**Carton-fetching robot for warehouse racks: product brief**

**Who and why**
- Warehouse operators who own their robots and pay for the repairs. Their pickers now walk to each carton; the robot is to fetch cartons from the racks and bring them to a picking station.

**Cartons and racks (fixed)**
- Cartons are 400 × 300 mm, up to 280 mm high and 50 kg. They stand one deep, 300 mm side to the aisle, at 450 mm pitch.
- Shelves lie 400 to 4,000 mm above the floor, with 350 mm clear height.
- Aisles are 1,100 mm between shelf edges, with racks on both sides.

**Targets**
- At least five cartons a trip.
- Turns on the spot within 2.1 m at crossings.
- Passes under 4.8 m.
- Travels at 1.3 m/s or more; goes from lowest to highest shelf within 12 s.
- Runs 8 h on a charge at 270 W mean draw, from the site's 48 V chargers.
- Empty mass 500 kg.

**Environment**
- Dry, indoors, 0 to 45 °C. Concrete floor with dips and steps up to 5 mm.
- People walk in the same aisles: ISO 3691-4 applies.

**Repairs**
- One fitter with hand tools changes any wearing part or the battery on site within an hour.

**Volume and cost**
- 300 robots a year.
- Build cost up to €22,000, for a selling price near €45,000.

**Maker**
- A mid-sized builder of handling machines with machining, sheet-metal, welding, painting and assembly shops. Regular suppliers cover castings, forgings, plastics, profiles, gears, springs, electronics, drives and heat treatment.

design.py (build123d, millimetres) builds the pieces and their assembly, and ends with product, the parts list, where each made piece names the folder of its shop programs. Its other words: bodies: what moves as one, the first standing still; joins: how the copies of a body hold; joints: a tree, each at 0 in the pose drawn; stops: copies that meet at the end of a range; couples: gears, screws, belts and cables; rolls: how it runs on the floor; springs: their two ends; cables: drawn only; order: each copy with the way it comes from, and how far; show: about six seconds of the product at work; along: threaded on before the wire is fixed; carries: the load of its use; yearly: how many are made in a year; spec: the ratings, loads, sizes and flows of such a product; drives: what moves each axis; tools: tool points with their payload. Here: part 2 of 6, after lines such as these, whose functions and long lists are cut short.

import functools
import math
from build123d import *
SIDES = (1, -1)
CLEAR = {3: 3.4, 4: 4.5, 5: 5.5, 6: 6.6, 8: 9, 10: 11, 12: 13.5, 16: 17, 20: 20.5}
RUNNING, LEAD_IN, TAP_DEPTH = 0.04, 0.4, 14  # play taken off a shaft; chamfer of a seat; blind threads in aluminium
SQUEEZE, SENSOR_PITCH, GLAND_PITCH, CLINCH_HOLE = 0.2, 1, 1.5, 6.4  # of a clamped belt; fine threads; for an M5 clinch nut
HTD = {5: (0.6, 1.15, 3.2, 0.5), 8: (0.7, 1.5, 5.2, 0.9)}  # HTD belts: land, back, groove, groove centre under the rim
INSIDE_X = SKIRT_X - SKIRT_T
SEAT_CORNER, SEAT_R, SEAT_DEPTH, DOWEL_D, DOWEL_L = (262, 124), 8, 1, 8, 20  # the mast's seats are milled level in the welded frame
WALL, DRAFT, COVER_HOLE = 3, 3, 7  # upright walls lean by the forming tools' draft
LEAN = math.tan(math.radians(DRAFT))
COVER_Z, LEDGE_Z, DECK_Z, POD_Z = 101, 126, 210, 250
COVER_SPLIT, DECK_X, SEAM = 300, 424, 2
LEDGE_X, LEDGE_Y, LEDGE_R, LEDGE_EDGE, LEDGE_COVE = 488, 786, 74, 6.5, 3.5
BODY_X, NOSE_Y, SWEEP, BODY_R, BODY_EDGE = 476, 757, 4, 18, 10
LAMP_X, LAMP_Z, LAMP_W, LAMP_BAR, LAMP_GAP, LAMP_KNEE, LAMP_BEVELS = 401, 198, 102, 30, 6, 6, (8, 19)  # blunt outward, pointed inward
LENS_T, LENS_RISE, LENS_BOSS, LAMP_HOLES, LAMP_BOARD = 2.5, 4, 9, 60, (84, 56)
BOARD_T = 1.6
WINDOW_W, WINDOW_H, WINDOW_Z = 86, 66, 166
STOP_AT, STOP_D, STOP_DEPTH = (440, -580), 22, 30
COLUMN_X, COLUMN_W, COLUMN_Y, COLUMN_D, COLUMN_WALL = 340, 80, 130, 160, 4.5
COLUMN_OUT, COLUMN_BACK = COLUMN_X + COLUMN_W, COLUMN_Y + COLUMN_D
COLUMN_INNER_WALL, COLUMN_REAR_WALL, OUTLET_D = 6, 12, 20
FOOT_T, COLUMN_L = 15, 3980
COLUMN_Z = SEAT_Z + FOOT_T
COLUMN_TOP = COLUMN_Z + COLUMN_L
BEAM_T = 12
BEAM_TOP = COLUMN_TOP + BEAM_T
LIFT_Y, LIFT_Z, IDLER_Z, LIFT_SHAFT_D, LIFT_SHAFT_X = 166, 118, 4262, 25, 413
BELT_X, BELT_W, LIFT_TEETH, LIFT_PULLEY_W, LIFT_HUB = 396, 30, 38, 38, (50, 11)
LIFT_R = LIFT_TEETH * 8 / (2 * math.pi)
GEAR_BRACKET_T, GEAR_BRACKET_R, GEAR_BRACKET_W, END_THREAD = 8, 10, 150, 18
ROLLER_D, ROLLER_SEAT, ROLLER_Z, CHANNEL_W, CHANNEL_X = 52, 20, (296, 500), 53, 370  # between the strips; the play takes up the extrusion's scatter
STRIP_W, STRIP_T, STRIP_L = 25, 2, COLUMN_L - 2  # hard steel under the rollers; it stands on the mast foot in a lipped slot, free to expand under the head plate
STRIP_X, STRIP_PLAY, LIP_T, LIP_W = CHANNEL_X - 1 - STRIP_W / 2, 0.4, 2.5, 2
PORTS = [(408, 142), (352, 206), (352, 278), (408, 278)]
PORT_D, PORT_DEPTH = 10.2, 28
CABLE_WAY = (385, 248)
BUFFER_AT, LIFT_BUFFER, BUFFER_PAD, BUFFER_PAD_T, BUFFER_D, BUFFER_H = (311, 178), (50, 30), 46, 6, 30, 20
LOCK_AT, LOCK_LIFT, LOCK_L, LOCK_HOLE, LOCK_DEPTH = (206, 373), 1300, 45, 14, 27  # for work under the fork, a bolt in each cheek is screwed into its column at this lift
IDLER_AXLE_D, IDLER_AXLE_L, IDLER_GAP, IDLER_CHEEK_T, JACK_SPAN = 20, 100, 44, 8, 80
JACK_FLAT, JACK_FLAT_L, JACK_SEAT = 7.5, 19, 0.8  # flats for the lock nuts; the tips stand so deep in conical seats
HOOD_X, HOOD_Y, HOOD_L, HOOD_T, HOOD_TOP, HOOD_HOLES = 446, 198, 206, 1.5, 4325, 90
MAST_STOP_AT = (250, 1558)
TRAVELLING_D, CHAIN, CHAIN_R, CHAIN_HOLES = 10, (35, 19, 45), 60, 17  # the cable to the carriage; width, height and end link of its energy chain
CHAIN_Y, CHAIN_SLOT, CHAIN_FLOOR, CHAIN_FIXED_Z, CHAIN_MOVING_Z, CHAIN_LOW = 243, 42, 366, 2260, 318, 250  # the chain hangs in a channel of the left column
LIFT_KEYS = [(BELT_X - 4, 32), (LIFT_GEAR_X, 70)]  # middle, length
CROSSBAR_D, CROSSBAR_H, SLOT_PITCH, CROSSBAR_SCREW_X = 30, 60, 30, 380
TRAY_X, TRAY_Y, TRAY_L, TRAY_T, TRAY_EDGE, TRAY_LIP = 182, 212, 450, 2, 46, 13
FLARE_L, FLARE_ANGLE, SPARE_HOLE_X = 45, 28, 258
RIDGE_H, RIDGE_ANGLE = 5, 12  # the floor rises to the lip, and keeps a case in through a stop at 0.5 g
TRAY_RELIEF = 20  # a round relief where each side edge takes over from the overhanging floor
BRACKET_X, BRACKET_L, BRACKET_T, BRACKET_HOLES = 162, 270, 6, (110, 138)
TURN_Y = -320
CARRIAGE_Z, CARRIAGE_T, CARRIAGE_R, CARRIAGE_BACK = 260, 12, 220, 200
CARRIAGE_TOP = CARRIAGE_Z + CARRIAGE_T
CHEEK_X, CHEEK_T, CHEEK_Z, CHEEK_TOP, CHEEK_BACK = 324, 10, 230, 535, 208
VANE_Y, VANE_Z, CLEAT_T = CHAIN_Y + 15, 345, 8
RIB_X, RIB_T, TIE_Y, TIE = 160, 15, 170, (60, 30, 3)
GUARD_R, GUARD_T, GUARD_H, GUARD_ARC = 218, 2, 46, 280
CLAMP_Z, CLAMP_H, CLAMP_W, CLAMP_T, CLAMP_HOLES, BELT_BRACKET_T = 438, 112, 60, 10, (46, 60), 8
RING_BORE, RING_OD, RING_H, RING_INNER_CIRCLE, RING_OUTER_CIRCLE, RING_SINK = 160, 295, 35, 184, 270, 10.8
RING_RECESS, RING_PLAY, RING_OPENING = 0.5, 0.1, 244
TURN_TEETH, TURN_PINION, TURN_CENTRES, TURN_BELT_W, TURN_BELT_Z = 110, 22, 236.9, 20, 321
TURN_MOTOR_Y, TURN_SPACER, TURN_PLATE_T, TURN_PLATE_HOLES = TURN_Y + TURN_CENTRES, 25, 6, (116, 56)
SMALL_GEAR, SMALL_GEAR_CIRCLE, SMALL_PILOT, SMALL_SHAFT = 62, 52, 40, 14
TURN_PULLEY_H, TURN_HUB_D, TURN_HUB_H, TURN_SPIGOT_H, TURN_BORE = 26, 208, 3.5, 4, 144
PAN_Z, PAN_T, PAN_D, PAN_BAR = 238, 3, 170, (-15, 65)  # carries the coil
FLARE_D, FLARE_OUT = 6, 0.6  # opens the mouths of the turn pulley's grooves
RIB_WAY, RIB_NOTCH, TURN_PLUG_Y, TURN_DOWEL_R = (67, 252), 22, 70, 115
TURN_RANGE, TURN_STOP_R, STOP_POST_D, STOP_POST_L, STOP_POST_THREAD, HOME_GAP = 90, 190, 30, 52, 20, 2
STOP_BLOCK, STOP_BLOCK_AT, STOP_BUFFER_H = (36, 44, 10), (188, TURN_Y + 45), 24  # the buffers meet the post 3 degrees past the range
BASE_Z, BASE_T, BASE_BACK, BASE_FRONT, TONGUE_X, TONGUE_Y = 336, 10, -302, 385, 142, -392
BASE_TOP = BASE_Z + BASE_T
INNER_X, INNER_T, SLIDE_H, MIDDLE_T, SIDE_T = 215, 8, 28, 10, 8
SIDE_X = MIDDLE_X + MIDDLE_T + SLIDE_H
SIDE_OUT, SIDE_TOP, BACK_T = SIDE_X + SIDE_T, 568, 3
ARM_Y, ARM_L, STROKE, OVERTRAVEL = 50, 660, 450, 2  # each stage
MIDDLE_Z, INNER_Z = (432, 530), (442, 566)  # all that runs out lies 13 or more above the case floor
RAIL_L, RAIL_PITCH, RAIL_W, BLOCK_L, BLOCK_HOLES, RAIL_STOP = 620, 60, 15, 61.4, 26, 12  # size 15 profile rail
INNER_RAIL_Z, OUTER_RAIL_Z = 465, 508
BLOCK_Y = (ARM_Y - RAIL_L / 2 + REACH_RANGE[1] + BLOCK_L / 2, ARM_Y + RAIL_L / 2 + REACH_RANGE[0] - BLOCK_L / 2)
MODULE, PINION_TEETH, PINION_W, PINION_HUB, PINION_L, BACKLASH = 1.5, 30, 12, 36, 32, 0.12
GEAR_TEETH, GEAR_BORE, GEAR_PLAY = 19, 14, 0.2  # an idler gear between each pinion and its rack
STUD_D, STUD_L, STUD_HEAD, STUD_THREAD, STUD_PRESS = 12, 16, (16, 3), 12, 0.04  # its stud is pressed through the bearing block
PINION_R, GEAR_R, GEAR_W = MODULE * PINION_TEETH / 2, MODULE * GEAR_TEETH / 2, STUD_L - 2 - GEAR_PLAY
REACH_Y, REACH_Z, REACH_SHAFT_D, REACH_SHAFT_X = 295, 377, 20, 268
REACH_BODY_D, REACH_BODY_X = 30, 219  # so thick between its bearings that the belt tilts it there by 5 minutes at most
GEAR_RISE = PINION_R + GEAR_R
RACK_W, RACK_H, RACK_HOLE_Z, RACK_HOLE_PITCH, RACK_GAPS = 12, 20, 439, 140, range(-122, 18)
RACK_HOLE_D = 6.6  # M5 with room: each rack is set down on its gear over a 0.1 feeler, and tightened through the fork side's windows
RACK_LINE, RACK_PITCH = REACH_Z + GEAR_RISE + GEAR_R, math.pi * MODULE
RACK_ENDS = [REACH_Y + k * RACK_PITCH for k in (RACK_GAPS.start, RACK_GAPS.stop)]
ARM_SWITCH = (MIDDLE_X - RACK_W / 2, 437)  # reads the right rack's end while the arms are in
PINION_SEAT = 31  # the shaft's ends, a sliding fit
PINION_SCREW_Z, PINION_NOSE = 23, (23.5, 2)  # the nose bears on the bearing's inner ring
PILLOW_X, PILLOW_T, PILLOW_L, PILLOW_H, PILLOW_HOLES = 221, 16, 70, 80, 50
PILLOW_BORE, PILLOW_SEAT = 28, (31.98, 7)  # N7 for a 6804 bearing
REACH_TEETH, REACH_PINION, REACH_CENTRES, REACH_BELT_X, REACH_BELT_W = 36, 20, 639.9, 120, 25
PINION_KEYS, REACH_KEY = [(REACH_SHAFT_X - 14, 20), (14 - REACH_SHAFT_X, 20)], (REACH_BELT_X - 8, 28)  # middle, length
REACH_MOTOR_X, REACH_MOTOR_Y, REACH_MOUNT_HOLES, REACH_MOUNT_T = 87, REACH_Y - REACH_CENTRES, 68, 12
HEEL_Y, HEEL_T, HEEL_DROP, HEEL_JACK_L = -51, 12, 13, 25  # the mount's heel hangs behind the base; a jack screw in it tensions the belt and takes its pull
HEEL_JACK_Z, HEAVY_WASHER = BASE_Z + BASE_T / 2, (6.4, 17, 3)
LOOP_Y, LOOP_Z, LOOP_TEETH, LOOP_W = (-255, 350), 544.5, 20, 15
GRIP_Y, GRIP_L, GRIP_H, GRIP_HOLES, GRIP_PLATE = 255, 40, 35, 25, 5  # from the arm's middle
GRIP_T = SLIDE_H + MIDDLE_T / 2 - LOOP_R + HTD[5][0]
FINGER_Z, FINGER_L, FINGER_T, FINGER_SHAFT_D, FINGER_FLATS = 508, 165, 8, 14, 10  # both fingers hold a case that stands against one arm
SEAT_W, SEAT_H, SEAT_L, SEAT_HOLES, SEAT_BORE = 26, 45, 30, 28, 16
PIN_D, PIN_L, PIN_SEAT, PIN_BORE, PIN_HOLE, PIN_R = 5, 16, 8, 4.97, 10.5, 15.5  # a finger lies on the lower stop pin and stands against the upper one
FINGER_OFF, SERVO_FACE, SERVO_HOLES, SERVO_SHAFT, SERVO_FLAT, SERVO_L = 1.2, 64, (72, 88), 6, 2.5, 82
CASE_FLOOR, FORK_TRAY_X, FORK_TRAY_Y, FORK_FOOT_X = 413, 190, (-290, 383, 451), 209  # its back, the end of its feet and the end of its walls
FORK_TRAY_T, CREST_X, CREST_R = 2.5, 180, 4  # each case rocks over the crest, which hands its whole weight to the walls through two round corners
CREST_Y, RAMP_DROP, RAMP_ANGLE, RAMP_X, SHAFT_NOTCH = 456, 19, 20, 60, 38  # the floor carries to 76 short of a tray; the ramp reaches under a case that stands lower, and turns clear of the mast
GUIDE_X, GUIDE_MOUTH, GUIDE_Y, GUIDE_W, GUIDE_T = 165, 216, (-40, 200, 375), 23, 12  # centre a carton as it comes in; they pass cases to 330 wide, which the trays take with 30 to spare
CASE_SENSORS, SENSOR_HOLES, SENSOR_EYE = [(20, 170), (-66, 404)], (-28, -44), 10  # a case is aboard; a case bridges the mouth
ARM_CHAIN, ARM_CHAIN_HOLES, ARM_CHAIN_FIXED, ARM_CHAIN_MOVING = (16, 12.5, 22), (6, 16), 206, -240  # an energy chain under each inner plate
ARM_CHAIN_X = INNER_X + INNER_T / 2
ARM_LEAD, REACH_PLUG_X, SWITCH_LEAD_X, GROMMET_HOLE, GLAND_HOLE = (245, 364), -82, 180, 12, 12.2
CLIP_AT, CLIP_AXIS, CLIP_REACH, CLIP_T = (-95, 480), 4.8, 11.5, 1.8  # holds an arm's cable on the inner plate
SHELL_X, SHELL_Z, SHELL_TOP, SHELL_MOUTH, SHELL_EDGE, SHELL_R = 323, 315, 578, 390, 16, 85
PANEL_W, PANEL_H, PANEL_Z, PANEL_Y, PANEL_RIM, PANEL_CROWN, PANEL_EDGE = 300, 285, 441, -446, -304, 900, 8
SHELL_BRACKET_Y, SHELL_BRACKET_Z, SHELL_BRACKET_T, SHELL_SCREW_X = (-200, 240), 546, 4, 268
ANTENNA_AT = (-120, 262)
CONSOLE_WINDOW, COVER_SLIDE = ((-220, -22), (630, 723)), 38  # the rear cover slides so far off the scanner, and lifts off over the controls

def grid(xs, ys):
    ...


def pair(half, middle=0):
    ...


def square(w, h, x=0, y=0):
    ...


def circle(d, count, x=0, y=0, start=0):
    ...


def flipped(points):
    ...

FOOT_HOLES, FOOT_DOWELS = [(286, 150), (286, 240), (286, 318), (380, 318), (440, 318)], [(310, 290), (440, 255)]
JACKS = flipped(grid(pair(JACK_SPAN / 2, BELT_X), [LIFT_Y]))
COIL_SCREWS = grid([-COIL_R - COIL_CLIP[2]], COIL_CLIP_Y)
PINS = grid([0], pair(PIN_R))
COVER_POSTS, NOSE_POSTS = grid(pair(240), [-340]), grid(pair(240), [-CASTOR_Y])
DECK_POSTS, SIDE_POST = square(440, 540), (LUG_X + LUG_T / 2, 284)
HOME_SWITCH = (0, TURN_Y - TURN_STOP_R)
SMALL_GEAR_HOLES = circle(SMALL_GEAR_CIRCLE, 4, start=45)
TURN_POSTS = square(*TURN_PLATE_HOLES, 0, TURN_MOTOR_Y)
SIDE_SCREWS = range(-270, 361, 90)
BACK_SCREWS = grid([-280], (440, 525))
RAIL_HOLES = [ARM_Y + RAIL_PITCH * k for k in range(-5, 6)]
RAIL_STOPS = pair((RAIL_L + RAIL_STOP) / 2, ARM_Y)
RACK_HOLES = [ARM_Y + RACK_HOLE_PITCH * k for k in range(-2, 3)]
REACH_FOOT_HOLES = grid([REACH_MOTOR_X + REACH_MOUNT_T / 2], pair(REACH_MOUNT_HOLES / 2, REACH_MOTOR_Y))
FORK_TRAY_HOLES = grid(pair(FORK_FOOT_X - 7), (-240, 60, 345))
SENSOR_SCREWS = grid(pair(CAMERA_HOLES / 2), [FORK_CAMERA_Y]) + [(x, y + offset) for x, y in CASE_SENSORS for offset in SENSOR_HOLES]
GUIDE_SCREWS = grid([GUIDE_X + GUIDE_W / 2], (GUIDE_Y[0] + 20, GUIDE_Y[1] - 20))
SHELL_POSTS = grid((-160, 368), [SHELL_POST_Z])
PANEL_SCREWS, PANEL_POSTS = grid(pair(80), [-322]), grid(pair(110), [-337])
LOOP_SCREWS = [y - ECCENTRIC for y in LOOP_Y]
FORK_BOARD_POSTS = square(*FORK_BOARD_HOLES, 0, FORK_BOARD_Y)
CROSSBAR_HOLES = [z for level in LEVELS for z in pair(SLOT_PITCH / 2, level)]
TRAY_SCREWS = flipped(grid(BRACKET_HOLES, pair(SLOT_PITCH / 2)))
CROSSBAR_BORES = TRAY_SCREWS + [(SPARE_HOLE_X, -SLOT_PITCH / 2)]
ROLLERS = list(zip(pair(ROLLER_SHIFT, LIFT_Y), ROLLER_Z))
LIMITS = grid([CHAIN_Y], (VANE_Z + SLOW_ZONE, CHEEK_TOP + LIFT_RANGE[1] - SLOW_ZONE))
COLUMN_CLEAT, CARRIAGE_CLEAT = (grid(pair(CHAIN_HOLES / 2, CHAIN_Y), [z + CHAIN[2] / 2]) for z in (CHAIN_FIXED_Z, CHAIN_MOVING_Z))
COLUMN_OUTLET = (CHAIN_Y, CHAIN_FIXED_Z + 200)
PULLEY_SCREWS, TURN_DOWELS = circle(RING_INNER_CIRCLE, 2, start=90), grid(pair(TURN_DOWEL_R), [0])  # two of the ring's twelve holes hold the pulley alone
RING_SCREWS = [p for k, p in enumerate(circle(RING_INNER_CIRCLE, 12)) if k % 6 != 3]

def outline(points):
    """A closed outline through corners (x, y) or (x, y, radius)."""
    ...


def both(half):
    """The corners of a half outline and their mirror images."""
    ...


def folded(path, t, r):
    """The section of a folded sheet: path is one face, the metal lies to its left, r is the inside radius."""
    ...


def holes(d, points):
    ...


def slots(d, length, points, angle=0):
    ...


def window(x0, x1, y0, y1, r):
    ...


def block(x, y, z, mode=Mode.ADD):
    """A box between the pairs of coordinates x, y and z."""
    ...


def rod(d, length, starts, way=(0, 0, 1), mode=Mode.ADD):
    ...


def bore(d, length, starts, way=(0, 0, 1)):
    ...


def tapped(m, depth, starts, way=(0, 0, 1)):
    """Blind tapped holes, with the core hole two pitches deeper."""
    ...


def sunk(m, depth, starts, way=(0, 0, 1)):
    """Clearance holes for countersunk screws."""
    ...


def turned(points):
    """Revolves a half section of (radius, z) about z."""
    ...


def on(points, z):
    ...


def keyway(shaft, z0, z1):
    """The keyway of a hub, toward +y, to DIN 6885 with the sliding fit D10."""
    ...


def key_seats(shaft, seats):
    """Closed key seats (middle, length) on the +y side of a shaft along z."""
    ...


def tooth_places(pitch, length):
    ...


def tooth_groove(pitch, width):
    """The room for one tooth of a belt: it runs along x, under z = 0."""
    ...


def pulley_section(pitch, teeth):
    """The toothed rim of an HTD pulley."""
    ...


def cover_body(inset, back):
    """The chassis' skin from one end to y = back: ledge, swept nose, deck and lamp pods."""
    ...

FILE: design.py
def lamp_bar(up, grow):
    """One of a lamp's two bars, grown all round; its blunt end lies toward +x."""
    near, far, wide, r = LAMP_GAP / 2 - grow, LAMP_GAP / 2 + LAMP_BAR + grow, LAMP_W / 2 + grow, 3.5 + grow
    corners = []
    for s, bevel in zip(SIDES, LAMP_BEVELS):
        slope = math.atan2(bevel, LAMP_BAR - LAMP_KNEE)
        knee = LAMP_GAP / 2 + LAMP_KNEE + grow * math.tan(slope / 2)
        corners += [(s * wide, up * near, r), (s * wide, up * knee, r), (s * (wide - (far - knee) * math.tan(slope)), up * far, r)][::s]
    return outline(corners)


def cover_windows():
    """The openings in an end cover's nose, as (x, z): the scanner's, then the lamps'."""
    scanner = outline(both([(WINDOW_W / 2, WINDOW_Z - WINDOW_H / 2, 6), (WINDOW_W / 2, WINDOW_Z + WINDOW_H / 2 - 2, 6)]))
    return [scanner] + [Pos(s * LAMP_X, LAMP_Z) * Rot(0, 0, 90 - 90 * s) * lamp_bar(up, 0.8) for s in SIDES for up in SIDES]


@functools.cache
def make_end_cover():
    back = 40 - COVER_SPLIT
    with BuildPart() as cover:
        add(cover_body(0, back))
        add(cover_body(WALL, back), mode=Mode.SUBTRACT)
        split(bisect_by=Plane.XY.offset(COVER_Z))
        split(bisect_by=Plane.XZ.offset(COVER_SPLIT))
        for opening in cover_windows():
            extrude(Plane.XZ.offset(800) * opening, -90, mode=Mode.SUBTRACT)
        bore(COVER_HOLE, 10, on(COVER_POSTS + NOSE_POSTS, DECK_Z - 5))
        bore(STOP_D + 0.3, 10, on([STOP_AT], POD_Z - 5))
    return cover.part


def console_window():
    """The opening round the controls, as it lies in the rear cover."""
    (x0, x1), (y0, y1) = CONSOLE_WINDOW
    return outline([(-x, -y, 12) for x, y in ((x0, y0), (x1, y0), (x1, y1), (x0, y1))])


def make_rear_cover():  # the same moulding, turned round, with a window for the controls
    with BuildPart() as cover:
        add(make_end_cover())
        extrude(Plane.XY.offset(DECK_Z - 5) * console_window(), 10, mode=Mode.SUBTRACT)
    return cover.part


def side_section(inset, inner):
    """The chassis' skin across the middle, from x = inner outward."""
    low, ledge, deck = COVER_Z - 10, LEDGE_Z - inset, DECK_Z - inset
    rim, wall = (lambda z: LEDGE_X - inset - (z - COVER_Z) * LEAN), (lambda z: BODY_X - inset - (z - LEDGE_Z) * LEAN)
    return outline([(inner, low), (rim(low), low), (rim(ledge), ledge, LEDGE_EDGE - inset), (wall(ledge), ledge, LEDGE_COVE + inset), (wall(deck), deck, BODY_EDGE - inset), (inner, deck)])


def make_side_cover():
    with BuildPart() as cover:
        extrude(Plane.XZ * side_section(0, DECK_X + SEAM), COVER_SPLIT - SEAM, both=True)
        extrude(Plane.XZ * side_section(WALL, DECK_X - 20), COVER_SPLIT, both=True, mode=Mode.SUBTRACT)
        split(bisect_by=Plane.XY.offset(COVER_Z))
        bore(COVER_HOLE, 10, on(grid([SIDE_POST[0]], pair(SIDE_POST[1])), DECK_Z - 5))
    return cover.part


def make_deck():
    end = COVER_SPLIT - SEAM
    with BuildPart() as deck:
        with BuildSketch():
            add(outline(both([(DECK_X, -end, 3), (DECK_X, 106, 3), (COLUMN_X - 4, 106, 3), (COLUMN_X - 4, 130, 3), (280, 130, 6), (280, end, 3)])))
            holes(CLEAR[5], DECK_POSTS)
            holes(12.5, [ANTENNA_AT])
            slots(6, 90, grid(pair(70), range(-270, -199, 14)))  # vents
        extrude(amount=WALL)
    return deck.part


def lens_face():
    """A lamp's outline behind the cover."""
    return outline([(s * x, s * y, 5) for s, bevel in zip(SIDES, LAMP_BEVELS)
                    for x, y in ((LAMP_W / 2 - bevel + 2.5, -36.5), (LAMP_W / 2 + 3.5, -10), (LAMP_W / 2 + 3.5, 10), (LAMP_W / 2 - bevel + 2.5, 36.5))])


def make_lamp_lens():
    with BuildPart() as lens:
        extrude(lens_face(), -LENS_T)
        for up in SIDES:
            loft([lamp_bar(up, 0), Pos(0, 0, LENS_RISE) * lamp_bar(up, -0.3)], ruled=True)
            loft([Pos(0, 0, -LENS_T) * lamp_bar(up, -2.2), Pos(0, 0, LENS_RISE - LENS_T) * lamp_bar(up, -2.5)], ruled=True, mode=Mode.SUBTRACT)
        with Locations(*[Plane((x, 0, -LENS_T), z_dir=(0, 0, -1)) for x in pair(LAMP_HOLES / 2)]):
            Cone(3, 2.8, LENS_BOSS, align=(Align.CENTER, Align.CENTER, Align.MIN))
            Cone(1.1, 1.2, LENS_BOSS, align=(Align.CENTER, Align.CENTER, Align.MIN), mode=Mode.SUBTRACT)
    return lens.part


def make_lamp_board():
    with BuildPart() as board:
        with BuildSketch():
            RectangleRounded(*LAMP_BOARD, 12)
            holes(3.2, grid(pair(LAMP_HOLES / 2), [0]))
        extrude(amount=BOARD_T)
    return board.part


# Mast
def roller_channel():
    """The corners of the column's roller channel from back to front, with a lipped slot for each of its three strips."""
    flank, floor, (end, start) = CHANNEL_W / 2 - STRIP_PLAY, CHANNEL_X - STRIP_PLAY, pair((STRIP_W + STRIP_PLAY) / 2, STRIP_X)
    mouth, side, back, half = start + LIP_W + STRIP_PLAY / 2, CHANNEL_W / 2 + STRIP_T, CHANNEL_X + STRIP_T, (STRIP_W + STRIP_PLAY) / 2
    corners = [(COLUMN_X, flank - LIP_T, 1), (mouth, flank - LIP_T, 1), (mouth, flank), (start, flank), (start, side), (end, side), (end, flank), (floor - LIP_T, flank),
               (floor - LIP_T, STRIP_W / 2 - LIP_W, 1), (floor, STRIP_W / 2 - LIP_W), (floor, half), (back, half)]
    return [(p[0], LIFT_Y + s * p[1], *p[2:]) for s in SIDES for p in corners[::s]]


def column_section():
    """The column's profile: channels for the rollers and the energy chain on its inner side, a cell for the belt's return run, another for cables, and four screw ports."""
    far, line, outer = LIFT_Y + CHANNEL_W / 2 + STRIP_T, COLUMN_X + 14, COLUMN_OUT - COLUMN_WALL
    (behind, before), floor, inner, rear = pair(CHAIN_SLOT / 2, CHAIN_Y), CHANNEL_X + STRIP_T + 5, CHAIN_FLOOR + COLUMN_INNER_WALL, COLUMN_BACK - COLUMN_REAR_WALL
    with BuildSketch() as section:
        add(outline([(COLUMN_X, COLUMN_Y, 2), (line - 2, COLUMN_Y), (line, COLUMN_Y + 1.5), (line + 2, COLUMN_Y), (COLUMN_OUT, COLUMN_Y, 4), (COLUMN_OUT, COLUMN_BACK, 4), (COLUMN_X, COLUMN_BACK, 4),
                     (COLUMN_X, behind, 2), (CHAIN_FLOOR, behind, 2), (CHAIN_FLOOR, before, 2), (COLUMN_X, before, 2), *roller_channel()]))
        add(outline([(floor, COLUMN_Y + 6, 3), (397, COLUMN_Y + 6, 3), (397, 153, 9), (outer, 153, 3), (outer, far, 3), (floor, far, 3)]), mode=Mode.SUBTRACT)
        add(outline([(363, far + 5, 3), (outer, far + 5, 3), (outer, 221, 3), (375, 221, 3), (363, 213, 3)]), mode=Mode.SUBTRACT)
        add(outline([(inner, 224.5, 3), (outer, 224.5, 3), (outer, 267, 3), (397, 267, 7), (397, rear, 3), (363, rear, 3), (363, behind + 6, 3), (inner, behind + 6, 3)]), mode=Mode.SUBTRACT)
        holes(PORT_D, PORTS)
    return section.sketch


def column(s):
    with BuildPart() as profile:
        extrude(column_section(), COLUMN_L)
        bore(12, PORT_DEPTH, on(PORTS, 0))
        bore(12, PORT_DEPTH, on(PORTS, COLUMN_L), (0, 0, -1))
        bore(8, COLUMN_REAR_WALL, [(CROSSBAR_SCREW_X, COLUMN_BACK, z - COLUMN_Z) for z in CROSSBAR_HOLES], (0, -1, 0))
        bore(STOP_D, 8, [(COLUMN_OUT, MAST_STOP_AT[0], MAST_STOP_AT[1] - COLUMN_Z)], (-1, 0, 0))
        bore(LOCK_HOLE, LOCK_DEPTH, [(COLUMN_X, LOCK_AT[0], LOCK_AT[1] + LOCK_LIFT - COLUMN_Z)], (1, 0, 0))
        if s > 0:
            bore(12, COLUMN_INNER_WALL, [(CHAIN_FLOOR, y, z - COLUMN_Z) for y, z in LIMITS], (1, 0, 0))
        else:
            bore(5, COLUMN_INNER_WALL, [(CHAIN_FLOOR, y, z - COLUMN_Z) for y, z in COLUMN_CLEAT], (1, 0, 0))
            bore(OUTLET_D, COLUMN_INNER_WALL, [(CHAIN_FLOOR, COLUMN_OUTLET[0], COLUMN_OUTLET[1] - COLUMN_Z)], (1, 0, 0))
            mirror(about=Plane.YZ, mode=Mode.REPLACE)
    return profile.part


def make_right_column():
    return column(1)


def make_left_column():
    return column(-1)


def make_running_strip():
    with BuildPart() as strip:
        block(pair(STRIP_W / 2), pair(STRIP_T / 2), (0, STRIP_L))
    return strip.part


def belt_way(s):
    """The slot through which a lift belt returns into its column."""
    window(s * (BELT_X - 19), s * (BELT_X + 19), LIFT_Y + LIFT_R - 9, LIFT_Y + LIFT_R + 7, 4)


def mast_foot(s):
    def turn(points):
        return [(s * p[0], *p[1:]) for p in points]
    with BuildPart() as foot:
        with BuildSketch():
            add(outline(turn([(266, 125, 6), (INSIDE_X - 4, 125, 6), (INSIDE_X - 4, 338, 6), (266, 338, 6)])))
            belt_way(s)
            holes(26, turn([CABLE_WAY]))
            holes(CLEAR[12], turn(FOOT_HOLES))
            holes(DOWEL_D, turn(FOOT_DOWELS))
            holes(10, turn([BUFFER_AT]))
            holes(5, turn([SIDE_POST]))
        extrude(amount=FOOT_T)
        sunk(12, FOOT_T, on(turn(PORTS), 0))
    return foot.part


def make_right_foot():
    return mast_foot(1)


def make_left_foot():
    return mast_foot(-1)


def make_head_plate():  # cut back in the middle, where the fork swings past
    with BuildPart() as plate:
        with BuildSketch():
            add(outline(both([(0, 205), (235, 205, 20), (282, 158, 20), (282, 126, 6), (HOOD_X, 126, 3), (HOOD_X, COLUMN_BACK + 7, 3)])[1:]))
            for s in SIDES:
                belt_way(s)
            holes(CLEAR[12], flipped(PORTS))
            holes(10, flipped([BUFFER_AT]))
        extrude(amount=BEAM_T)
        with Locations(*on(JACKS, BEAM_T)):
            CounterSinkHole(2.25, 4, BEAM_T, 90)
        for s in SIDES:
            tapped(5, 10, [(s * HOOD_X, y, BEAM_T / 2) for y in pair(HOOD_HOLES / 2, HOOD_Y)], (-s, 0, 0))
    return plate.part


def box_tube(half):
    with BuildPart() as tube:
        with BuildSketch(Plane.YZ):
            RectangleRounded(*TIE[:2], 2 * TIE[2])
            RectangleRounded(TIE[0] - 2 * TIE[2], TIE[1] - 2 * TIE[2], TIE[2], mode=Mode.SUBTRACT)
        extrude(amount=half, both=True)
    return tube.part


def make_tie_tube():  # stiffens the head plate, and joins the carriage's cheeks
    return box_tube(CHEEK_X)


def make_idler_cheek():
    top = IDLER_Z - BEAM_TOP
    with BuildPart() as cheek:
        with BuildSketch():
            add(outline(both([(28, 0), (24, top + 22, 6)])))
            slots(IDLER_AXLE_D + 0.3, 80, [(0, top + 16)], 90)
        extrude(amount=IDLER_CHEEK_T)
    return cheek.part


def make_idler_axle():  # two jack screws raise it to tension the belt
    r, half = (IDLER_AXLE_D - RUNNING) / 2, IDLER_AXLE_L / 2
    with BuildPart() as axle:
        turned([(0, -half), (r - 1, -half), (r, 1 - half), (r, half - 1), (r - 1, half), (0, half)])
        for s in SIDES:
            block(pair(r), (JACK_FLAT, r), (s * (half - JACK_FLAT_L), s * half), Mode.SUBTRACT)
        bore(8, 2 * r + 2, [(0, r + 1, z) for z in pair(JACK_SPAN / 2)], (0, -1, 0))
    return axle.part


def make_hood():
    t, half, low = HOOD_T, HOOD_L / 2, COLUMN_TOP - 2
    with BuildPart() as hood:
        extrude(Plane.YZ.offset(COLUMN_X + 2) * folded([(half, low), (half, HOOD_TOP), (-half, HOOD_TOP), (-half, low)], t, 2), HOOD_X - COLUMN_X - 6)
        extrude(Plane.XZ * folded([(HOOD_X + t, low), (HOOD_X + t, HOOD_TOP), (HOOD_X - 20, HOOD_TOP)], t, 2), half - 5, both=True)
        bore(CLEAR[5], t, [(HOOD_X, y, COLUMN_TOP + BEAM_T / 2) for y in pair(HOOD_HOLES / 2)], (1, 0, 0))
    return hood.part


def make_lift_shaft():
    r, half = LIFT_SHAFT_D / 2, LIFT_SHAFT_X
    with BuildPart() as shaft:
        turned([(0, -half), (r - 1, -half), (r, 1 - half), (r, half - 1), (r - 1, half), (0, half)])
        key_seats(LIFT_SHAFT_D, LIFT_KEYS)
        tapped(8, END_THREAD, [(0, 0, half)], (0, 0, -1))
    return shaft.part


def crossbar_section():
    """A 30 x 60 slot 8 profile."""
    slot = outline(both([(4.1, 1), (4.1, -2.2), (8.2, -2.2), (8.2, -4.4), (3.8, -9)]))
    with BuildSketch() as section:
        RectangleRounded(CROSSBAR_D, CROSSBAR_H, 2)
        for s in SIDES:
            add(Pos(0, s * CROSSBAR_H / 2) * Rot(0, 0, 90 - 90 * s) * slot, mode=Mode.SUBTRACT)
            for z in pair(SLOT_PITCH / 2):
                add(Pos(s * CROSSBAR_D / 2, z) * Rot(0, 0, -90 * s) * slot, mode=Mode.SUBTRACT)
        holes(6.8, grid([0], pair(SLOT_PITCH / 2)))
        RectangleRounded(22, 8, 2, mode=Mode.SUBTRACT)
    return section.sketch


def make_crossbar():
    with BuildPart() as bar:
        extrude(Plane.YZ * crossbar_section(), COLUMN_OUT, both=True)
        bore(CLEAR[8], CROSSBAR_D, [(x, -CROSSBAR_D / 2, z) for x, z in square(2 * CROSSBAR_SCREW_X, SLOT_PITCH)], (0, 1, 0))
        bore(CLEAR[6], CROSSBAR_D, [(x, -CROSSBAR_D / 2, z) for x, z in CROSSBAR_BORES], (0, 1, 0))
    return bar.part


def make_tray_bracket():
    half = CROSSBAR_H / 2
    with BuildPart() as bracket:
        extrude(Plane.XY.offset(-half) * folded([(-BRACKET_X, BRACKET_L), (-BRACKET_X, 0), (BRACKET_X, 0), (BRACKET_X, BRACKET_L)], BRACKET_T, BRACKET_T), CROSSBAR_H)
        extrude(Plane.YZ * outline([(30, -half), (BRACKET_L, -half), (BRACKET_L, half - 14)]), BRACKET_X, both=True, mode=Mode.SUBTRACT)  # the wings taper
        bore(6, BRACKET_T, [(x, 0, z) for x, z in TRAY_SCREWS], (0, 1, 0))
    return bracket.part


def make_tray():
    """Floor, side edges that flare at the mouth, a ridge and a lip in front and a stop behind; z = 0 is its underside."""
    t, start, a, run = TRAY_T, FLARE_L + 6, math.radians(FLARE_ANGLE), RIDGE_H / math.tan(math.radians(RIDGE_ANGLE))
    wide = TRAY_X - 7
    with BuildPart() as tray:
        extrude(Plane.YZ * folded([(t, RIDGE_H + t - TRAY_LIP), (t, RIDGE_H), (t + run, 0), (TRAY_L, 0), (TRAY_L, TRAY_EDGE - 6)], t, t), wide, both=True)
        bore(TRAY_RELIEF, t, on(grid(pair(wide), [start - TRAY_RELIEF / 2]), 0))
        extrude(Plane.XZ.offset(-start) * folded([(-TRAY_X, TRAY_EDGE), (-TRAY_X, 0), (TRAY_X, 0), (TRAY_X, TRAY_EDGE)], t, t), start + 7 - TRAY_L)
        for s in SIDES:
            path = [(s * TRAY_X, start + 10), (s * TRAY_X, start - 8), (s * (TRAY_X + FLARE_L * math.sin(a)), start - 8 - FLARE_L * math.cos(a))]
            extrude(Plane.XY.offset(7) * folded(path[::-s], t, t), TRAY_EDGE - 7)
    return tray.part


# Carriage
def make_carriage_plate():
    with BuildPart() as plate:
        with BuildSketch():
            add(outline(both([(CARRIAGE_R, TURN_Y), (CARRIAGE_R, -170, 80), (CHEEK_X, 20), (CHEEK_X, CARRIAGE_BACK)])))
            with Locations((0, TURN_Y)):
                Circle(CARRIAGE_R)
            holes(RING_OPENING, [(0, TURN_Y)])
            window(-38, 38, TURN_MOTOR_Y - 40, TIE_Y - 29, 6)  # the turn motor lies in this slot
            for s in SIDES:
                window(s * 30, s * 142, TURN_MOTOR_Y + 52, TIE_Y - 29, 14)
                add(outline([(s * 180, -80, 8), (s * 296, 50, 14), (s * 296, TIE_Y - 29, 14), (s * 180, TIE_Y - 29, 14)]), mode=Mode.SUBTRACT)
            holes(10, circle(RING_OUTER_CIRCLE, 12, 0, TURN_Y, 15))
            holes(6, TURN_POSTS)
            holes(12, [HOME_SWITCH])
        extrude(amount=CARRIAGE_T)
        bore(RING_OD + RING_PLAY, RING_RECESS, [(0, TURN_Y, CARRIAGE_T)], (0, 0, -1))  # a flat seat and pilot for the turn bearing
    return plate.part


def make_carriage_rib():
    back = TIE_Y - TIE[0] / 2
    with BuildPart() as rib:
        with BuildSketch():
            add(outline([(TURN_Y - 130, CARRIAGE_Z), (TURN_Y - 130, CARRIAGE_Z - 10), (TURN_Y + 60, CHEEK_Z), (back, CHEEK_Z), (back, CARRIAGE_Z)]))
            window(*pair(RIB_NOTCH / 2, RIB_WAY[0]), RIB_WAY[1] - 7, CARRIAGE_TOP, 7)  # cable way
        extrude(amount=RIB_T)
    return rib.part


def make_cheek():
    with BuildPart() as cheek:
        with BuildSketch():
            add(outline([(20, 250, 6), (100, CHEEK_Z, 10), (CHEEK_BACK, CHEEK_Z, 4), (CHEEK_BACK, VANE_Z, 6), (VANE_Y, VANE_Z, 4), (VANE_Y, CHEEK_TOP, 4),
                         (120, CHEEK_TOP, 10), (84, 490, 20), (84, 310, 20), (20, 284, 6)]))
            holes(ROLLER_SEAT, ROLLERS)
            holes(12, [LOCK_AT])
            window(120, 172, 340, 376, 16)
            window(150, 215, 400, 460, 20)
        extrude(amount=CHEEK_T)
    return cheek.part


def make_coil_pan():  # welded between the ribs, under the turn bearing's bore
    half, (near, far) = RIB_X - RIB_T / 2, PAN_BAR
    with BuildPart() as pan:
        with BuildSketch():
            add(outline(both([(half, near), (half, far)])))
            Circle(PAN_D / 2)
            holes(5, COIL_SCREWS[:1])
        extrude(amount=PAN_T)
    return pan.part


def make_buffer_pad():
    with BuildPart() as pad:
        with BuildSketch():
            RectangleRounded(BUFFER_PAD, BUFFER_PAD, 4)
        extrude(amount=BUFFER_PAD_T)
    return pad.part


def make_belt_bracket():
    with BuildPart() as bracket:
        with BuildSketch():
            x0, x1 = CHEEK_X + CHEEK_T - BELT_X, CLAMP_W / 2
            add(outline([(x0, -CLAMP_H / 2), (x1, -CLAMP_H / 2, 3), (x1, CLAMP_H / 2, 3), (x0, CLAMP_H / 2)]))
            holes(6, square(*CLAMP_HOLES))
        extrude(amount=BELT_BRACKET_T)
        groove = tooth_groove(8, BELT_W)
        with Locations(*on(grid([0], tooth_places(8, CLAMP_H)), BELT_BRACKET_T)):
            add(groove, mode=Mode.SUBTRACT)
    return bracket.part


def make_stop_block():
    w, h, t = STOP_BLOCK
    with BuildPart() as stop:
        with BuildSketch():
            add(outline(both([(w / 2, 0), (w / 2, h, 8)])))
            holes(8, [(0, STOP_BUFFER_H)])
        extrude(amount=t)
    return stop.part


def make_stop_post():  # hangs under the fork; the home switch reads its end
    r = STOP_POST_D / 2
    with BuildPart() as post:
        turned([(0, -STOP_POST_L), (r - 1, -STOP_POST_L), (r, 1 - STOP_POST_L), (r, -0.5), (r - 0.5, 0), (0, 0)])
        tapped(10, STOP_POST_THREAD, [(0, 0, 0)], (0, 0, -1))
    return post.part


def make_cleat_bracket():  # carries the energy chain's moving end, inside its loop; drawn as (y, z)
    front, back, top = CARRIAGE_BACK - 40, CHAIN_Y + CHAIN[0] / 2, CHAIN_MOVING_Z + CHAIN[2]
    with BuildPart() as bracket:
        with BuildSketch():
            add(outline([(front, CARRIAGE_TOP), (CARRIAGE_BACK, CARRIAGE_TOP), (CARRIAGE_BACK, CHAIN_MOVING_Z, 15), (back, CHAIN_MOVING_Z, 4), (back, top, 4), (front + 25, top, 15), (front, CHAIN_MOVING_Z, 15)]))
            holes(5, CARRIAGE_CLEAT)
        extrude(amount=CLEAT_T)
    return bracket.part

def make_lift_clamp():  # presses both ends of the belt into the bracket's grooves, seven teeth each
    with BuildPart() as clamp:
        block(pair(CLAMP_W / 2), pair(CLAMP_H / 2), (0, CLAMP_T))
        block(pair(BELT_W / 2 + 0.5), pair(CLAMP_H / 2), (0, sum(HTD[8][:2]) - SQUEEZE), Mode.SUBTRACT)
        bore(CLEAR[6], CLAMP_T, on(square(*CLAMP_HOLES), 0))
    return clamp.part


def make_turn_guard():
    with BuildPart() as guard:
        with BuildSketch(Plane.XZ):
            with Locations((GUARD_R - GUARD_T / 2, GUARD_H / 2)):
                Rectangle(GUARD_T, GUARD_H)
        revolve(axis=Axis.Z, revolution_arc=GUARD_ARC)
    return guard.part


def make_turn_motor_plate():  # its slots tension the belt
    with BuildPart() as plate:
        with BuildSketch():
            RectangleRounded(TURN_PLATE_HOLES[0] + 24, TURN_PLATE_HOLES[1] + 28, 8)
            holes(SMALL_PILOT + 0.3, [(0, 0)])
            holes(CLEAR[5], SMALL_GEAR_HOLES)
            slots(CLEAR[6], 13, square(*TURN_PLATE_HOLES), 90)
        extrude(amount=TURN_PLATE_T)
    return plate.part


def make_turn_pulley():
    """z = 0 is the face that carries the fork; hub and spigot point along +z, into the bearing."""
    with BuildPart() as pulley:
        with BuildSketch():
            add(pulley_section(8, TURN_TEETH))
            holes(FLARE_D, circle(TURN_TEETH * 8 / math.pi + 2 * (FLARE_OUT - HTD[8][0]), TURN_TEETH, start=90))
        extrude(amount=TURN_PULLEY_H)
        rod(TURN_HUB_D, TURN_PULLEY_H + TURN_HUB_H, [(0, 0, 0)])
        rod(RING_BORE - RUNNING, TURN_PULLEY_H + TURN_HUB_H + TURN_SPIGOT_H, [(0, 0, 0)])
        chamfer(pulley.edges().group_by(Axis.Z)[-1], 0.5)
        bore(TURN_BORE, 40, [(0, 0, 0)])
        bore(CLEAR[10], 40, on(RING_SCREWS, 0))
        sunk(10, 40, on(PULLEY_SCREWS, 0))
        bore(DOWEL_D, 40, on(TURN_DOWELS, 0))
    return pulley.part


# Fork. Its side plates are drawn flat, as (y, z).
def block_holes(z):
    return [p for y in BLOCK_Y for p in square(BLOCK_HOLES, BLOCK_HOLES, y, z)]


def grip_holes(y):
    return grid([y], pair(GRIP_HOLES / 2, LOOP_Z))


SHELL_BRACKET_HOLES = [(y, SHELL_BRACKET_Z) for at in SHELL_BRACKET_Y for y in pair(11, at)]


def make_fork_base():
    with BuildPart() as base:
        with BuildSketch():
            add(outline(both([(TONGUE_X, TONGUE_Y, 10), (TONGUE_X, BASE_BACK, 4), (SIDE_OUT + 5, BASE_BACK, 3), (SIDE_OUT + 5, BASE_FRONT, 3)])))
            holes(TURN_BORE, [(0, 0)])
            for s in SIDES:
                window(s * 75, s * 180, -270, -100, 25)
                window(s * 50, s * 180, 150, 330, 25)
                window(s * 236, s * 272, -250, 120, 16)
            holes(CLEAR[10], RING_SCREWS)
            holes(DOWEL_D, TURN_DOWELS[:1])
            slots(DOWEL_D + 0.2, DOWEL_D + 4, TURN_DOWELS[1:])
            holes(CLEAR[4], grid(pair(SIDE_X + SIDE_T / 2), SIDE_SCREWS))
            holes(CLEAR[6], grid(pair(PILLOW_X + PILLOW_T / 2), pair(PILLOW_HOLES / 2, REACH_Y)))
            holes(5, PANEL_POSTS + COIL_SCREWS[1:])
            holes(3, FORK_BOARD_POSTS + grid(pair(ARM_CHAIN_X), [ARM_CHAIN_FIXED + y for y in ARM_CHAIN_HOLES]))
            slots(7.2, 13, REACH_FOOT_HOLES, 90)  # the motor slides here to tension its belt
            holes(4, FORK_TRAY_HOLES + SENSOR_SCREWS)
        extrude(amount=BASE_T)
        sunk(10, BASE_T, [(0, -TURN_STOP_R, BASE_T)], (0, 0, -1))
    return base.part


def make_fork_side():
    with BuildPart() as side:
        with BuildSketch():
            add(outline([(BASE_BACK, BASE_TOP), (BASE_FRONT, BASE_TOP), (BASE_FRONT, SIDE_TOP, 16), (BASE_BACK, SIDE_TOP, 4)]))
            window(-250, -70, 400, 520, 25)
            window(-35, 150, 385, 520, 25)
            window(180, 350, 382, 465, 20)
            holes(CLEAR[4], block_holes(OUTER_RAIL_Z) + grip_holes(ARM_Y + GRIP_Y) + SHELL_BRACKET_HOLES)
            holes(CLEAR[5], BACK_SCREWS)
            holes(4, SHELL_POSTS)
        extrude(amount=SIDE_T)
        tapped(4, TAP_DEPTH, [(y, BASE_TOP, SIDE_T / 2) for y in SIDE_SCREWS], (0, 1, 0))
    return side.part


def panel_roof():
    """The underside of the centre panel's top, with z pointing up."""
    return Plane((0, PANEL_SCREWS[0][1], PANEL_Z + PANEL_H / 2 - WALL + (PANEL_SCREWS[0][1] - PANEL_Y) * LEAN), (1, 0, 0), (0, -LEAN, 1))


def make_fork_back():
    t, roof = BACK_T, panel_roof().origin
    with BuildPart() as back:
        extrude(Plane.XY.offset(BASE_TOP) * folded([(-SIDE_X, BASE_BACK + 36), (-SIDE_X, BASE_BACK), (SIDE_X, BASE_BACK), (SIDE_X, BASE_BACK + 36)], t, t), SIDE_TOP - 16 - BASE_TOP)
        tab = [(y, roof.Z + (y - roof.Y) * LEAN) for y in (BASE_BACK + t, BASE_BACK - 34)]
        extrude(Plane.YZ * folded([(BASE_BACK + t, SIDE_TOP - 30), *tab], t, t), 110, both=True)
        with BuildSketch(Plane.XZ.offset(-BASE_BACK)):
            with Locations(*grid((REACH_BELT_X, REACH_PLUG_X, SWITCH_LEAD_X), [BASE_TOP])):
                RectangleRounded(40, 112, 8)  # belt and cables
            with Locations(ARM_SWITCH):
                Circle(GLAND_HOLE / 2)
        extrude(amount=-t, mode=Mode.SUBTRACT)
        bore(CLINCH_HOLE, 2 * SIDE_X, [(-SIDE_X, y, z) for y, z in BACK_SCREWS], (1, 0, 0))
        bore(CLINCH_HOLE, t, [panel_roof().from_local_coords((x, 0, 0)) for x, _ in PANEL_SCREWS], -panel_roof().z_dir)
    return back.part


def make_shell_bracket():
    t, top = SHELL_BRACKET_T, SHELL_TOP - WALL
    with BuildPart() as bracket:
        extrude(Plane.XZ * folded([(SIDE_X, SHELL_BRACKET_Z - 9), (SIDE_X, top), (SHELL_SCREW_X - 10, top)], t, t), 20, both=True)
        bore(4, t, [(SIDE_X, y, SHELL_BRACKET_Z) for y in pair(11)], (-1, 0, 0))
        bore(4, t, [(SHELL_SCREW_X, 0, top)], (0, 0, -1))
    return bracket.part


def make_fork_tray():
    t, (back, foot, front), a = FORK_TRAY_T, FORK_TRAY_Y, math.radians(RAMP_ANGLE)
    ramp, length, wide = Plane((0, CREST_Y, CASE_FLOOR), (1, 0, 0), (0, math.sin(a), math.cos(a))), RAMP_DROP / math.sin(a), CREST_X
    with BuildPart() as tray:
        half = [(FORK_FOOT_X, BASE_TOP + t), (FORK_TRAY_X, BASE_TOP + t), (FORK_TRAY_X, CASE_FLOOR)]
        extrude(Plane.XZ.offset(-back) * folded(half + [(-x, z) for x, z in half[::-1]], t, t), back - front)
        extrude(Plane.YZ * folded([(CREST_Y + length * math.cos(a), CASE_FLOOR - RAMP_DROP), (CREST_Y, CASE_FLOOR), (front - 20, CASE_FLOOR)], t, t), wide, both=True)  # the ramp
        fillet([tray.edges().filter_by(Axis.Z).sort_by_distance((x, front, CASE_FLOOR))[0] for x in pair(wide)], CREST_R)
        for s in SIDES:
            extrude(ramp * outline([(s * wide, 8), (s * wide, length), (s * RAMP_X, length)]), 2 * t, both=True, mode=Mode.SUBTRACT)
        with BuildSketch(Plane.YZ):
            add(outline([(foot, BASE_TOP), (front, BASE_TOP), (front, CASE_FLOOR - 16), (foot, BASE_TOP + 12)]))  # the walls run on as gussets under the nose
            with Locations((REACH_Y, BASE_TOP)):
                RectangleRounded(SHAFT_NOTCH, 2 * (REACH_Z - BASE_TOP) + SHAFT_NOTCH, 10)
            with Locations(ARM_LEAD):
                Circle(GLAND_HOLE / 2)
        extrude(amount=FORK_FOOT_X, both=True, mode=Mode.SUBTRACT)
        bore(CLEAR[4], t, on(FORK_TRAY_HOLES, BASE_TOP))
        bore(CLINCH_HOLE, t, on(flipped(GUIDE_SCREWS), CASE_FLOOR - t))
        bore(SENSOR_EYE, t, on(CASE_SENSORS, CASE_FLOOR - t))
    return tray.part


def make_case_guide():
    (back, knee, tip), outer = GUIDE_Y, GUIDE_X + GUIDE_W
    with BuildPart() as guide:
        with BuildSketch():
            add(outline([(GUIDE_X, back, 6), (outer, back, 6), (outer, knee, 60), (GUIDE_MOUTH + 3, tip - 45, 30), (GUIDE_MOUTH + 3, tip, 1), (GUIDE_MOUTH, tip, 1), (GUIDE_X, knee, 100)]))
            holes(CLEAR[5], GUIDE_SCREWS)
        extrude(amount=GUIDE_T)
    return guide.part


def make_reach_mount():  # drawn as (y, z) about the motor
    low, half, back = BASE_TOP - REACH_Z, REACH_MOUNT_HOLES / 2 + 6, HEEL_Y - HEEL_T
    with BuildPart() as mount:
        with BuildSketch():
            add(outline([(half, low), (half, 34, 6), (-half, 34, 6), (back, low + 8, 6), (back, low - HEEL_DROP, 2), (HEEL_Y, low - HEEL_DROP, 2), (HEEL_Y, low, 1)]))
            holes(SMALL_PILOT + 0.3, [(0, 0)])
            holes(CLEAR[5], SMALL_GEAR_HOLES)
        extrude(amount=REACH_MOUNT_T)
        tapped(6, TAP_DEPTH, [(y, low, REACH_MOUNT_T / 2) for y in pair(REACH_MOUNT_HOLES / 2)], (0, 1, 0))
        bore(6, HEEL_T, [(back, HEEL_JACK_Z - REACH_Z, REACH_MOUNT_T / 2)], (1, 0, 0))
    return mount.part


def make_pillow():  # drawn as (y, z) about the shaft
    low = BASE_TOP - REACH_Z
    with BuildPart() as pillow:
        block(pair(PILLOW_L / 2), (low, low + PILLOW_H), (0, PILLOW_T))
        bore(PILLOW_BORE, PILLOW_T, [(0, 0, 0)])
        bore(*PILLOW_SEAT, [(0, 0, PILLOW_T)], (0, 0, -1))
        chamfer(pillow.edges().filter_by(GeomType.CIRCLE).sort_by(Axis.Z)[-1], LEAD_IN)
        bore(STUD_D, PILLOW_T, [(0, GEAR_RISE, 0)])
        chamfer(pillow.edges().filter_by(GeomType.CIRCLE).group_by(Axis.Z)[0].sort_by(SortBy.RADIUS)[0], LEAD_IN)
        tapped(6, TAP_DEPTH, [(y, low, PILLOW_T / 2) for y in pair(PILLOW_HOLES / 2)], (0, 1, 0))
    return pillow.part


def make_reach_shaft():
    r, half = REACH_SHAFT_D / 2, REACH_SHAFT_X
    end = [(REACH_BODY_D / 2, REACH_BODY_X - 1), (REACH_BODY_D / 2 - 1, REACH_BODY_X), (r + 1, REACH_BODY_X), (r, REACH_BODY_X + 1),
           (r, half - PINION_SEAT), (r - RUNNING / 2, half - PINION_SEAT), (r - RUNNING / 2, half - 1), (r - 1, half), (0, half)]
    with BuildPart() as shaft:
        turned([(x, -z) for x, z in end[::-1]] + end)
        key_seats(REACH_SHAFT_D, PINION_KEYS)
        key_seats(REACH_BODY_D, [REACH_KEY])
    return shaft.part


def make_idler_stud():  # z = 0 is the bearing block's outer face; a washer on its end keeps the gear on
    seat, journal, (head, high) = (STUD_D + STUD_PRESS) / 2, (STUD_D - RUNNING) / 2, STUD_HEAD
    with BuildPart() as stud:
        turned([(0, -PILLOW_T - high), (head / 2, -PILLOW_T - high), (head / 2, -PILLOW_T), (seat, -PILLOW_T), (seat, -0.5), (journal, -0.5), (journal, STUD_L - 0.5), (journal - 0.5, STUD_L), (0, STUD_L)])
        tapped(6, STUD_THREAD, [(0, 0, STUD_L)], (0, 0, -1))
    return stud.part


def gear_section(teeth):
    """Involute teeth of 20 degrees, one of them on +x."""
    alpha, pitch = math.radians(20), MODULE * teeth / 2
    base, root, tip = pitch * math.cos(alpha), pitch - 1.25 * MODULE, pitch + MODULE

    def flank(r):
        a = math.acos(min(base / r, 1))
        return (math.pi * MODULE / 2 - BACKLASH) / (2 * pitch) + math.tan(alpha) - alpha - math.tan(a) + a

    with BuildSketch() as section:
        with BuildLine():
            for k in range(teeth):
                def at(r, s, turn=0):
                    a = 2 * math.pi * (k + turn) / teeth + s * flank(r)
                    return r * math.cos(a), r * math.sin(a)
                for s in SIDES:
                    Line(at(root, s), at(base, s))
                    ThreePointArc(at(base, s), at(pitch, s), at(tip, s))
                ThreePointArc(at(tip, -1), at(tip, 0), at(tip, 1))
                ThreePointArc(at(root, 1), at(root, 0, 0.5), at(root, -1, 1))
        make_face()
    return section.sketch


def make_pinion():
    b, (nose, high) = REACH_SHAFT_D / 2, PINION_NOSE
    with BuildPart() as pinion:
        extrude(Plane.XY.offset(high) * gear_section(PINION_TEETH), PINION_W, dir=(0, 0, 1))
        turned([(0, 0), (nose / 2, 0), (nose / 2, high), (PINION_HUB / 2, high), (PINION_HUB / 2, PINION_L), (0, PINION_L)])
        bore(2 * b, PINION_L, [(0, 0, 0)])
        chamfer(pinion.edges().filter_by(Plane.XY).group_by(Axis.Z)[0].sort_by(SortBy.RADIUS)[0], LEAD_IN)
        keyway(REACH_SHAFT_D, 0, PINION_L)
        bore(5, PINION_HUB / 2, [(0, 0, PINION_SCREW_Z)], (0, 1, 0))
    return pinion.part


def make_idler_gear():  # lifts the rack above the case floor
    with BuildPart() as gear:
        extrude(gear_section(GEAR_TEETH), GEAR_W, dir=(0, 0, 1))
        bore(GEAR_BORE, GEAR_W, [(0, 0, 0)])
        chamfer([edge for edge in gear.edges().filter_by(GeomType.CIRCLE) if edge.is_closed], LEAD_IN)
    return gear.part


def make_rack():  # drawn as (y, z); a tooth lies over the idler gear's top
    slope, tips, floor = math.tan(math.radians(20)), RACK_LINE - MODULE, RACK_LINE + 1.25 * MODULE
    half = RACK_PITCH / 4
    gaps = [(REACH_Y + (k + 0.5) * RACK_PITCH + s * (half - (z - RACK_LINE) * slope), z) for k in RACK_GAPS for s, z in ((-1, tips), (-1, floor), (1, floor), (1, tips))]
    y0, y1 = RACK_ENDS
    with BuildPart() as rack:
        with BuildSketch():
            add(outline([(y0, tips), *gaps, (y1, tips), (y1, tips + RACK_H), (y0, tips + RACK_H)]))
            holes(5, grid(RACK_HOLES, [RACK_HOLE_Z]))
        extrude(amount=RACK_W)
    return rack.part


def make_middle_plate():
    with BuildPart() as plate:
        with BuildSketch():
            with Locations((ARM_Y, sum(MIDDLE_Z) / 2)):
                RectangleRounded(ARM_L, MIDDLE_Z[1] - MIDDLE_Z[0], 4)
            window(-245, -60, 454, 488, 15)
            window(-35, 150, 454, 488, 15)
            holes(4, grid([*RAIL_HOLES, *RAIL_STOPS], [OUTER_RAIL_Z]))
            holes(RACK_HOLE_D, grid(RACK_HOLES, [RACK_HOLE_Z]))
            holes(CLEAR[4], block_holes(INNER_RAIL_Z))
        extrude(amount=MIDDLE_T)
        tapped(5, 12, [(y, MIDDLE_Z[1], MIDDLE_T / 2) for y in LOOP_SCREWS], (0, -1, 0))
    return plate.part


SEAT_SCREWS = grid(pair((ARM_L - SEAT_L) / 2), pair(SEAT_HOLES / 2, FINGER_Z))
SERVO_SCREWS = [(s * (ARM_L / 2 - d), FINGER_Z) for s in SIDES for d in SERVO_HOLES]


def make_inner_plate():  # alike end for end, so that it serves both arms; y from its middle
    with BuildPart() as plate:
        with BuildSketch():
            with Locations((0, sum(INNER_Z) / 2)):
                RectangleRounded(ARM_L, INNER_Z[1] - INNER_Z[0], 6)
            for s in SIDES:
                window(s * 15, s * 190, 492, 548, 20)
            holes(4, [(y - ARM_Y, INNER_RAIL_Z) for y in (*RAIL_HOLES, *RAIL_STOPS)])
            holes(5, flipped([(CLIP_AT[0] - CLIP_REACH - ARM_Y, CLIP_AT[1])]))
        extrude(amount=INNER_T)
        sunk(4, INNER_T, on(SEAT_SCREWS + SERVO_SCREWS + grip_holes(GRIP_Y) + grip_holes(-GRIP_Y), 0))
        tapped(3, 8, [(s * (ARM_CHAIN_MOVING + y - ARM_Y), INNER_Z[0], INNER_T / 2) for s in SIDES for y in ARM_CHAIN_HOLES], (0, 1, 0))
    return plate.part


def make_rail_stop():
    with BuildPart() as stop:
        block(pair(RAIL_STOP / 2), pair(RAIL_W / 2), (0, RAIL_STOP))
        bore(CLEAR[4], RAIL_STOP, [(0, 0, 0)])
    return stop.part


def make_belt_grip():  # presses the doubling belt into the grip plate's grooves
    with BuildPart() as grip:
        block(pair(GRIP_L / 2), pair(GRIP_H / 2), (0, GRIP_T))
        block(pair(GRIP_L / 2), pair(LOOP_W / 2 + 0.5), (GRIP_T - sum(HTD[5][:2]) + SQUEEZE, GRIP_T), Mode.SUBTRACT)
        bore(CLEAR[4], GRIP_T, on(grid([0], pair(GRIP_HOLES / 2)), 0))
    return grip.part


def make_grip_plate():
    with BuildPart() as plate:
        with BuildSketch():
            RectangleRounded(GRIP_L, GRIP_H, 2)
            holes(4, grid([0], pair(GRIP_HOLES / 2)))
        extrude(amount=GRIP_PLATE)
        groove = tooth_groove(5, LOOP_W)
        with Locations(*on(grid(tooth_places(5, GRIP_L), [0]), GRIP_PLATE)):
            add(groove, rotation=(0, 0, 90), mode=Mode.SUBTRACT)
    return plate.part


def make_finger_seat():  # z along the finger's shaft, -x against the inner plate
    with BuildPart() as seat:
        block(pair(SEAT_W / 2), pair(SEAT_H / 2), (-SEAT_L, 0))
        bore(SEAT_BORE, SEAT_L, [(0, 0, -SEAT_L)])
        chamfer(seat.edges().filter_by(GeomType.CIRCLE), LEAD_IN)
        tapped(4, TAP_DEPTH, [(-SEAT_W / 2, y, -SEAT_L / 2) for y in pair(SEAT_HOLES / 2)], (1, 0, 0))
        bore(PIN_BORE, PIN_HOLE, on(PINS, 0), (0, 0, -1))
    return seat.part
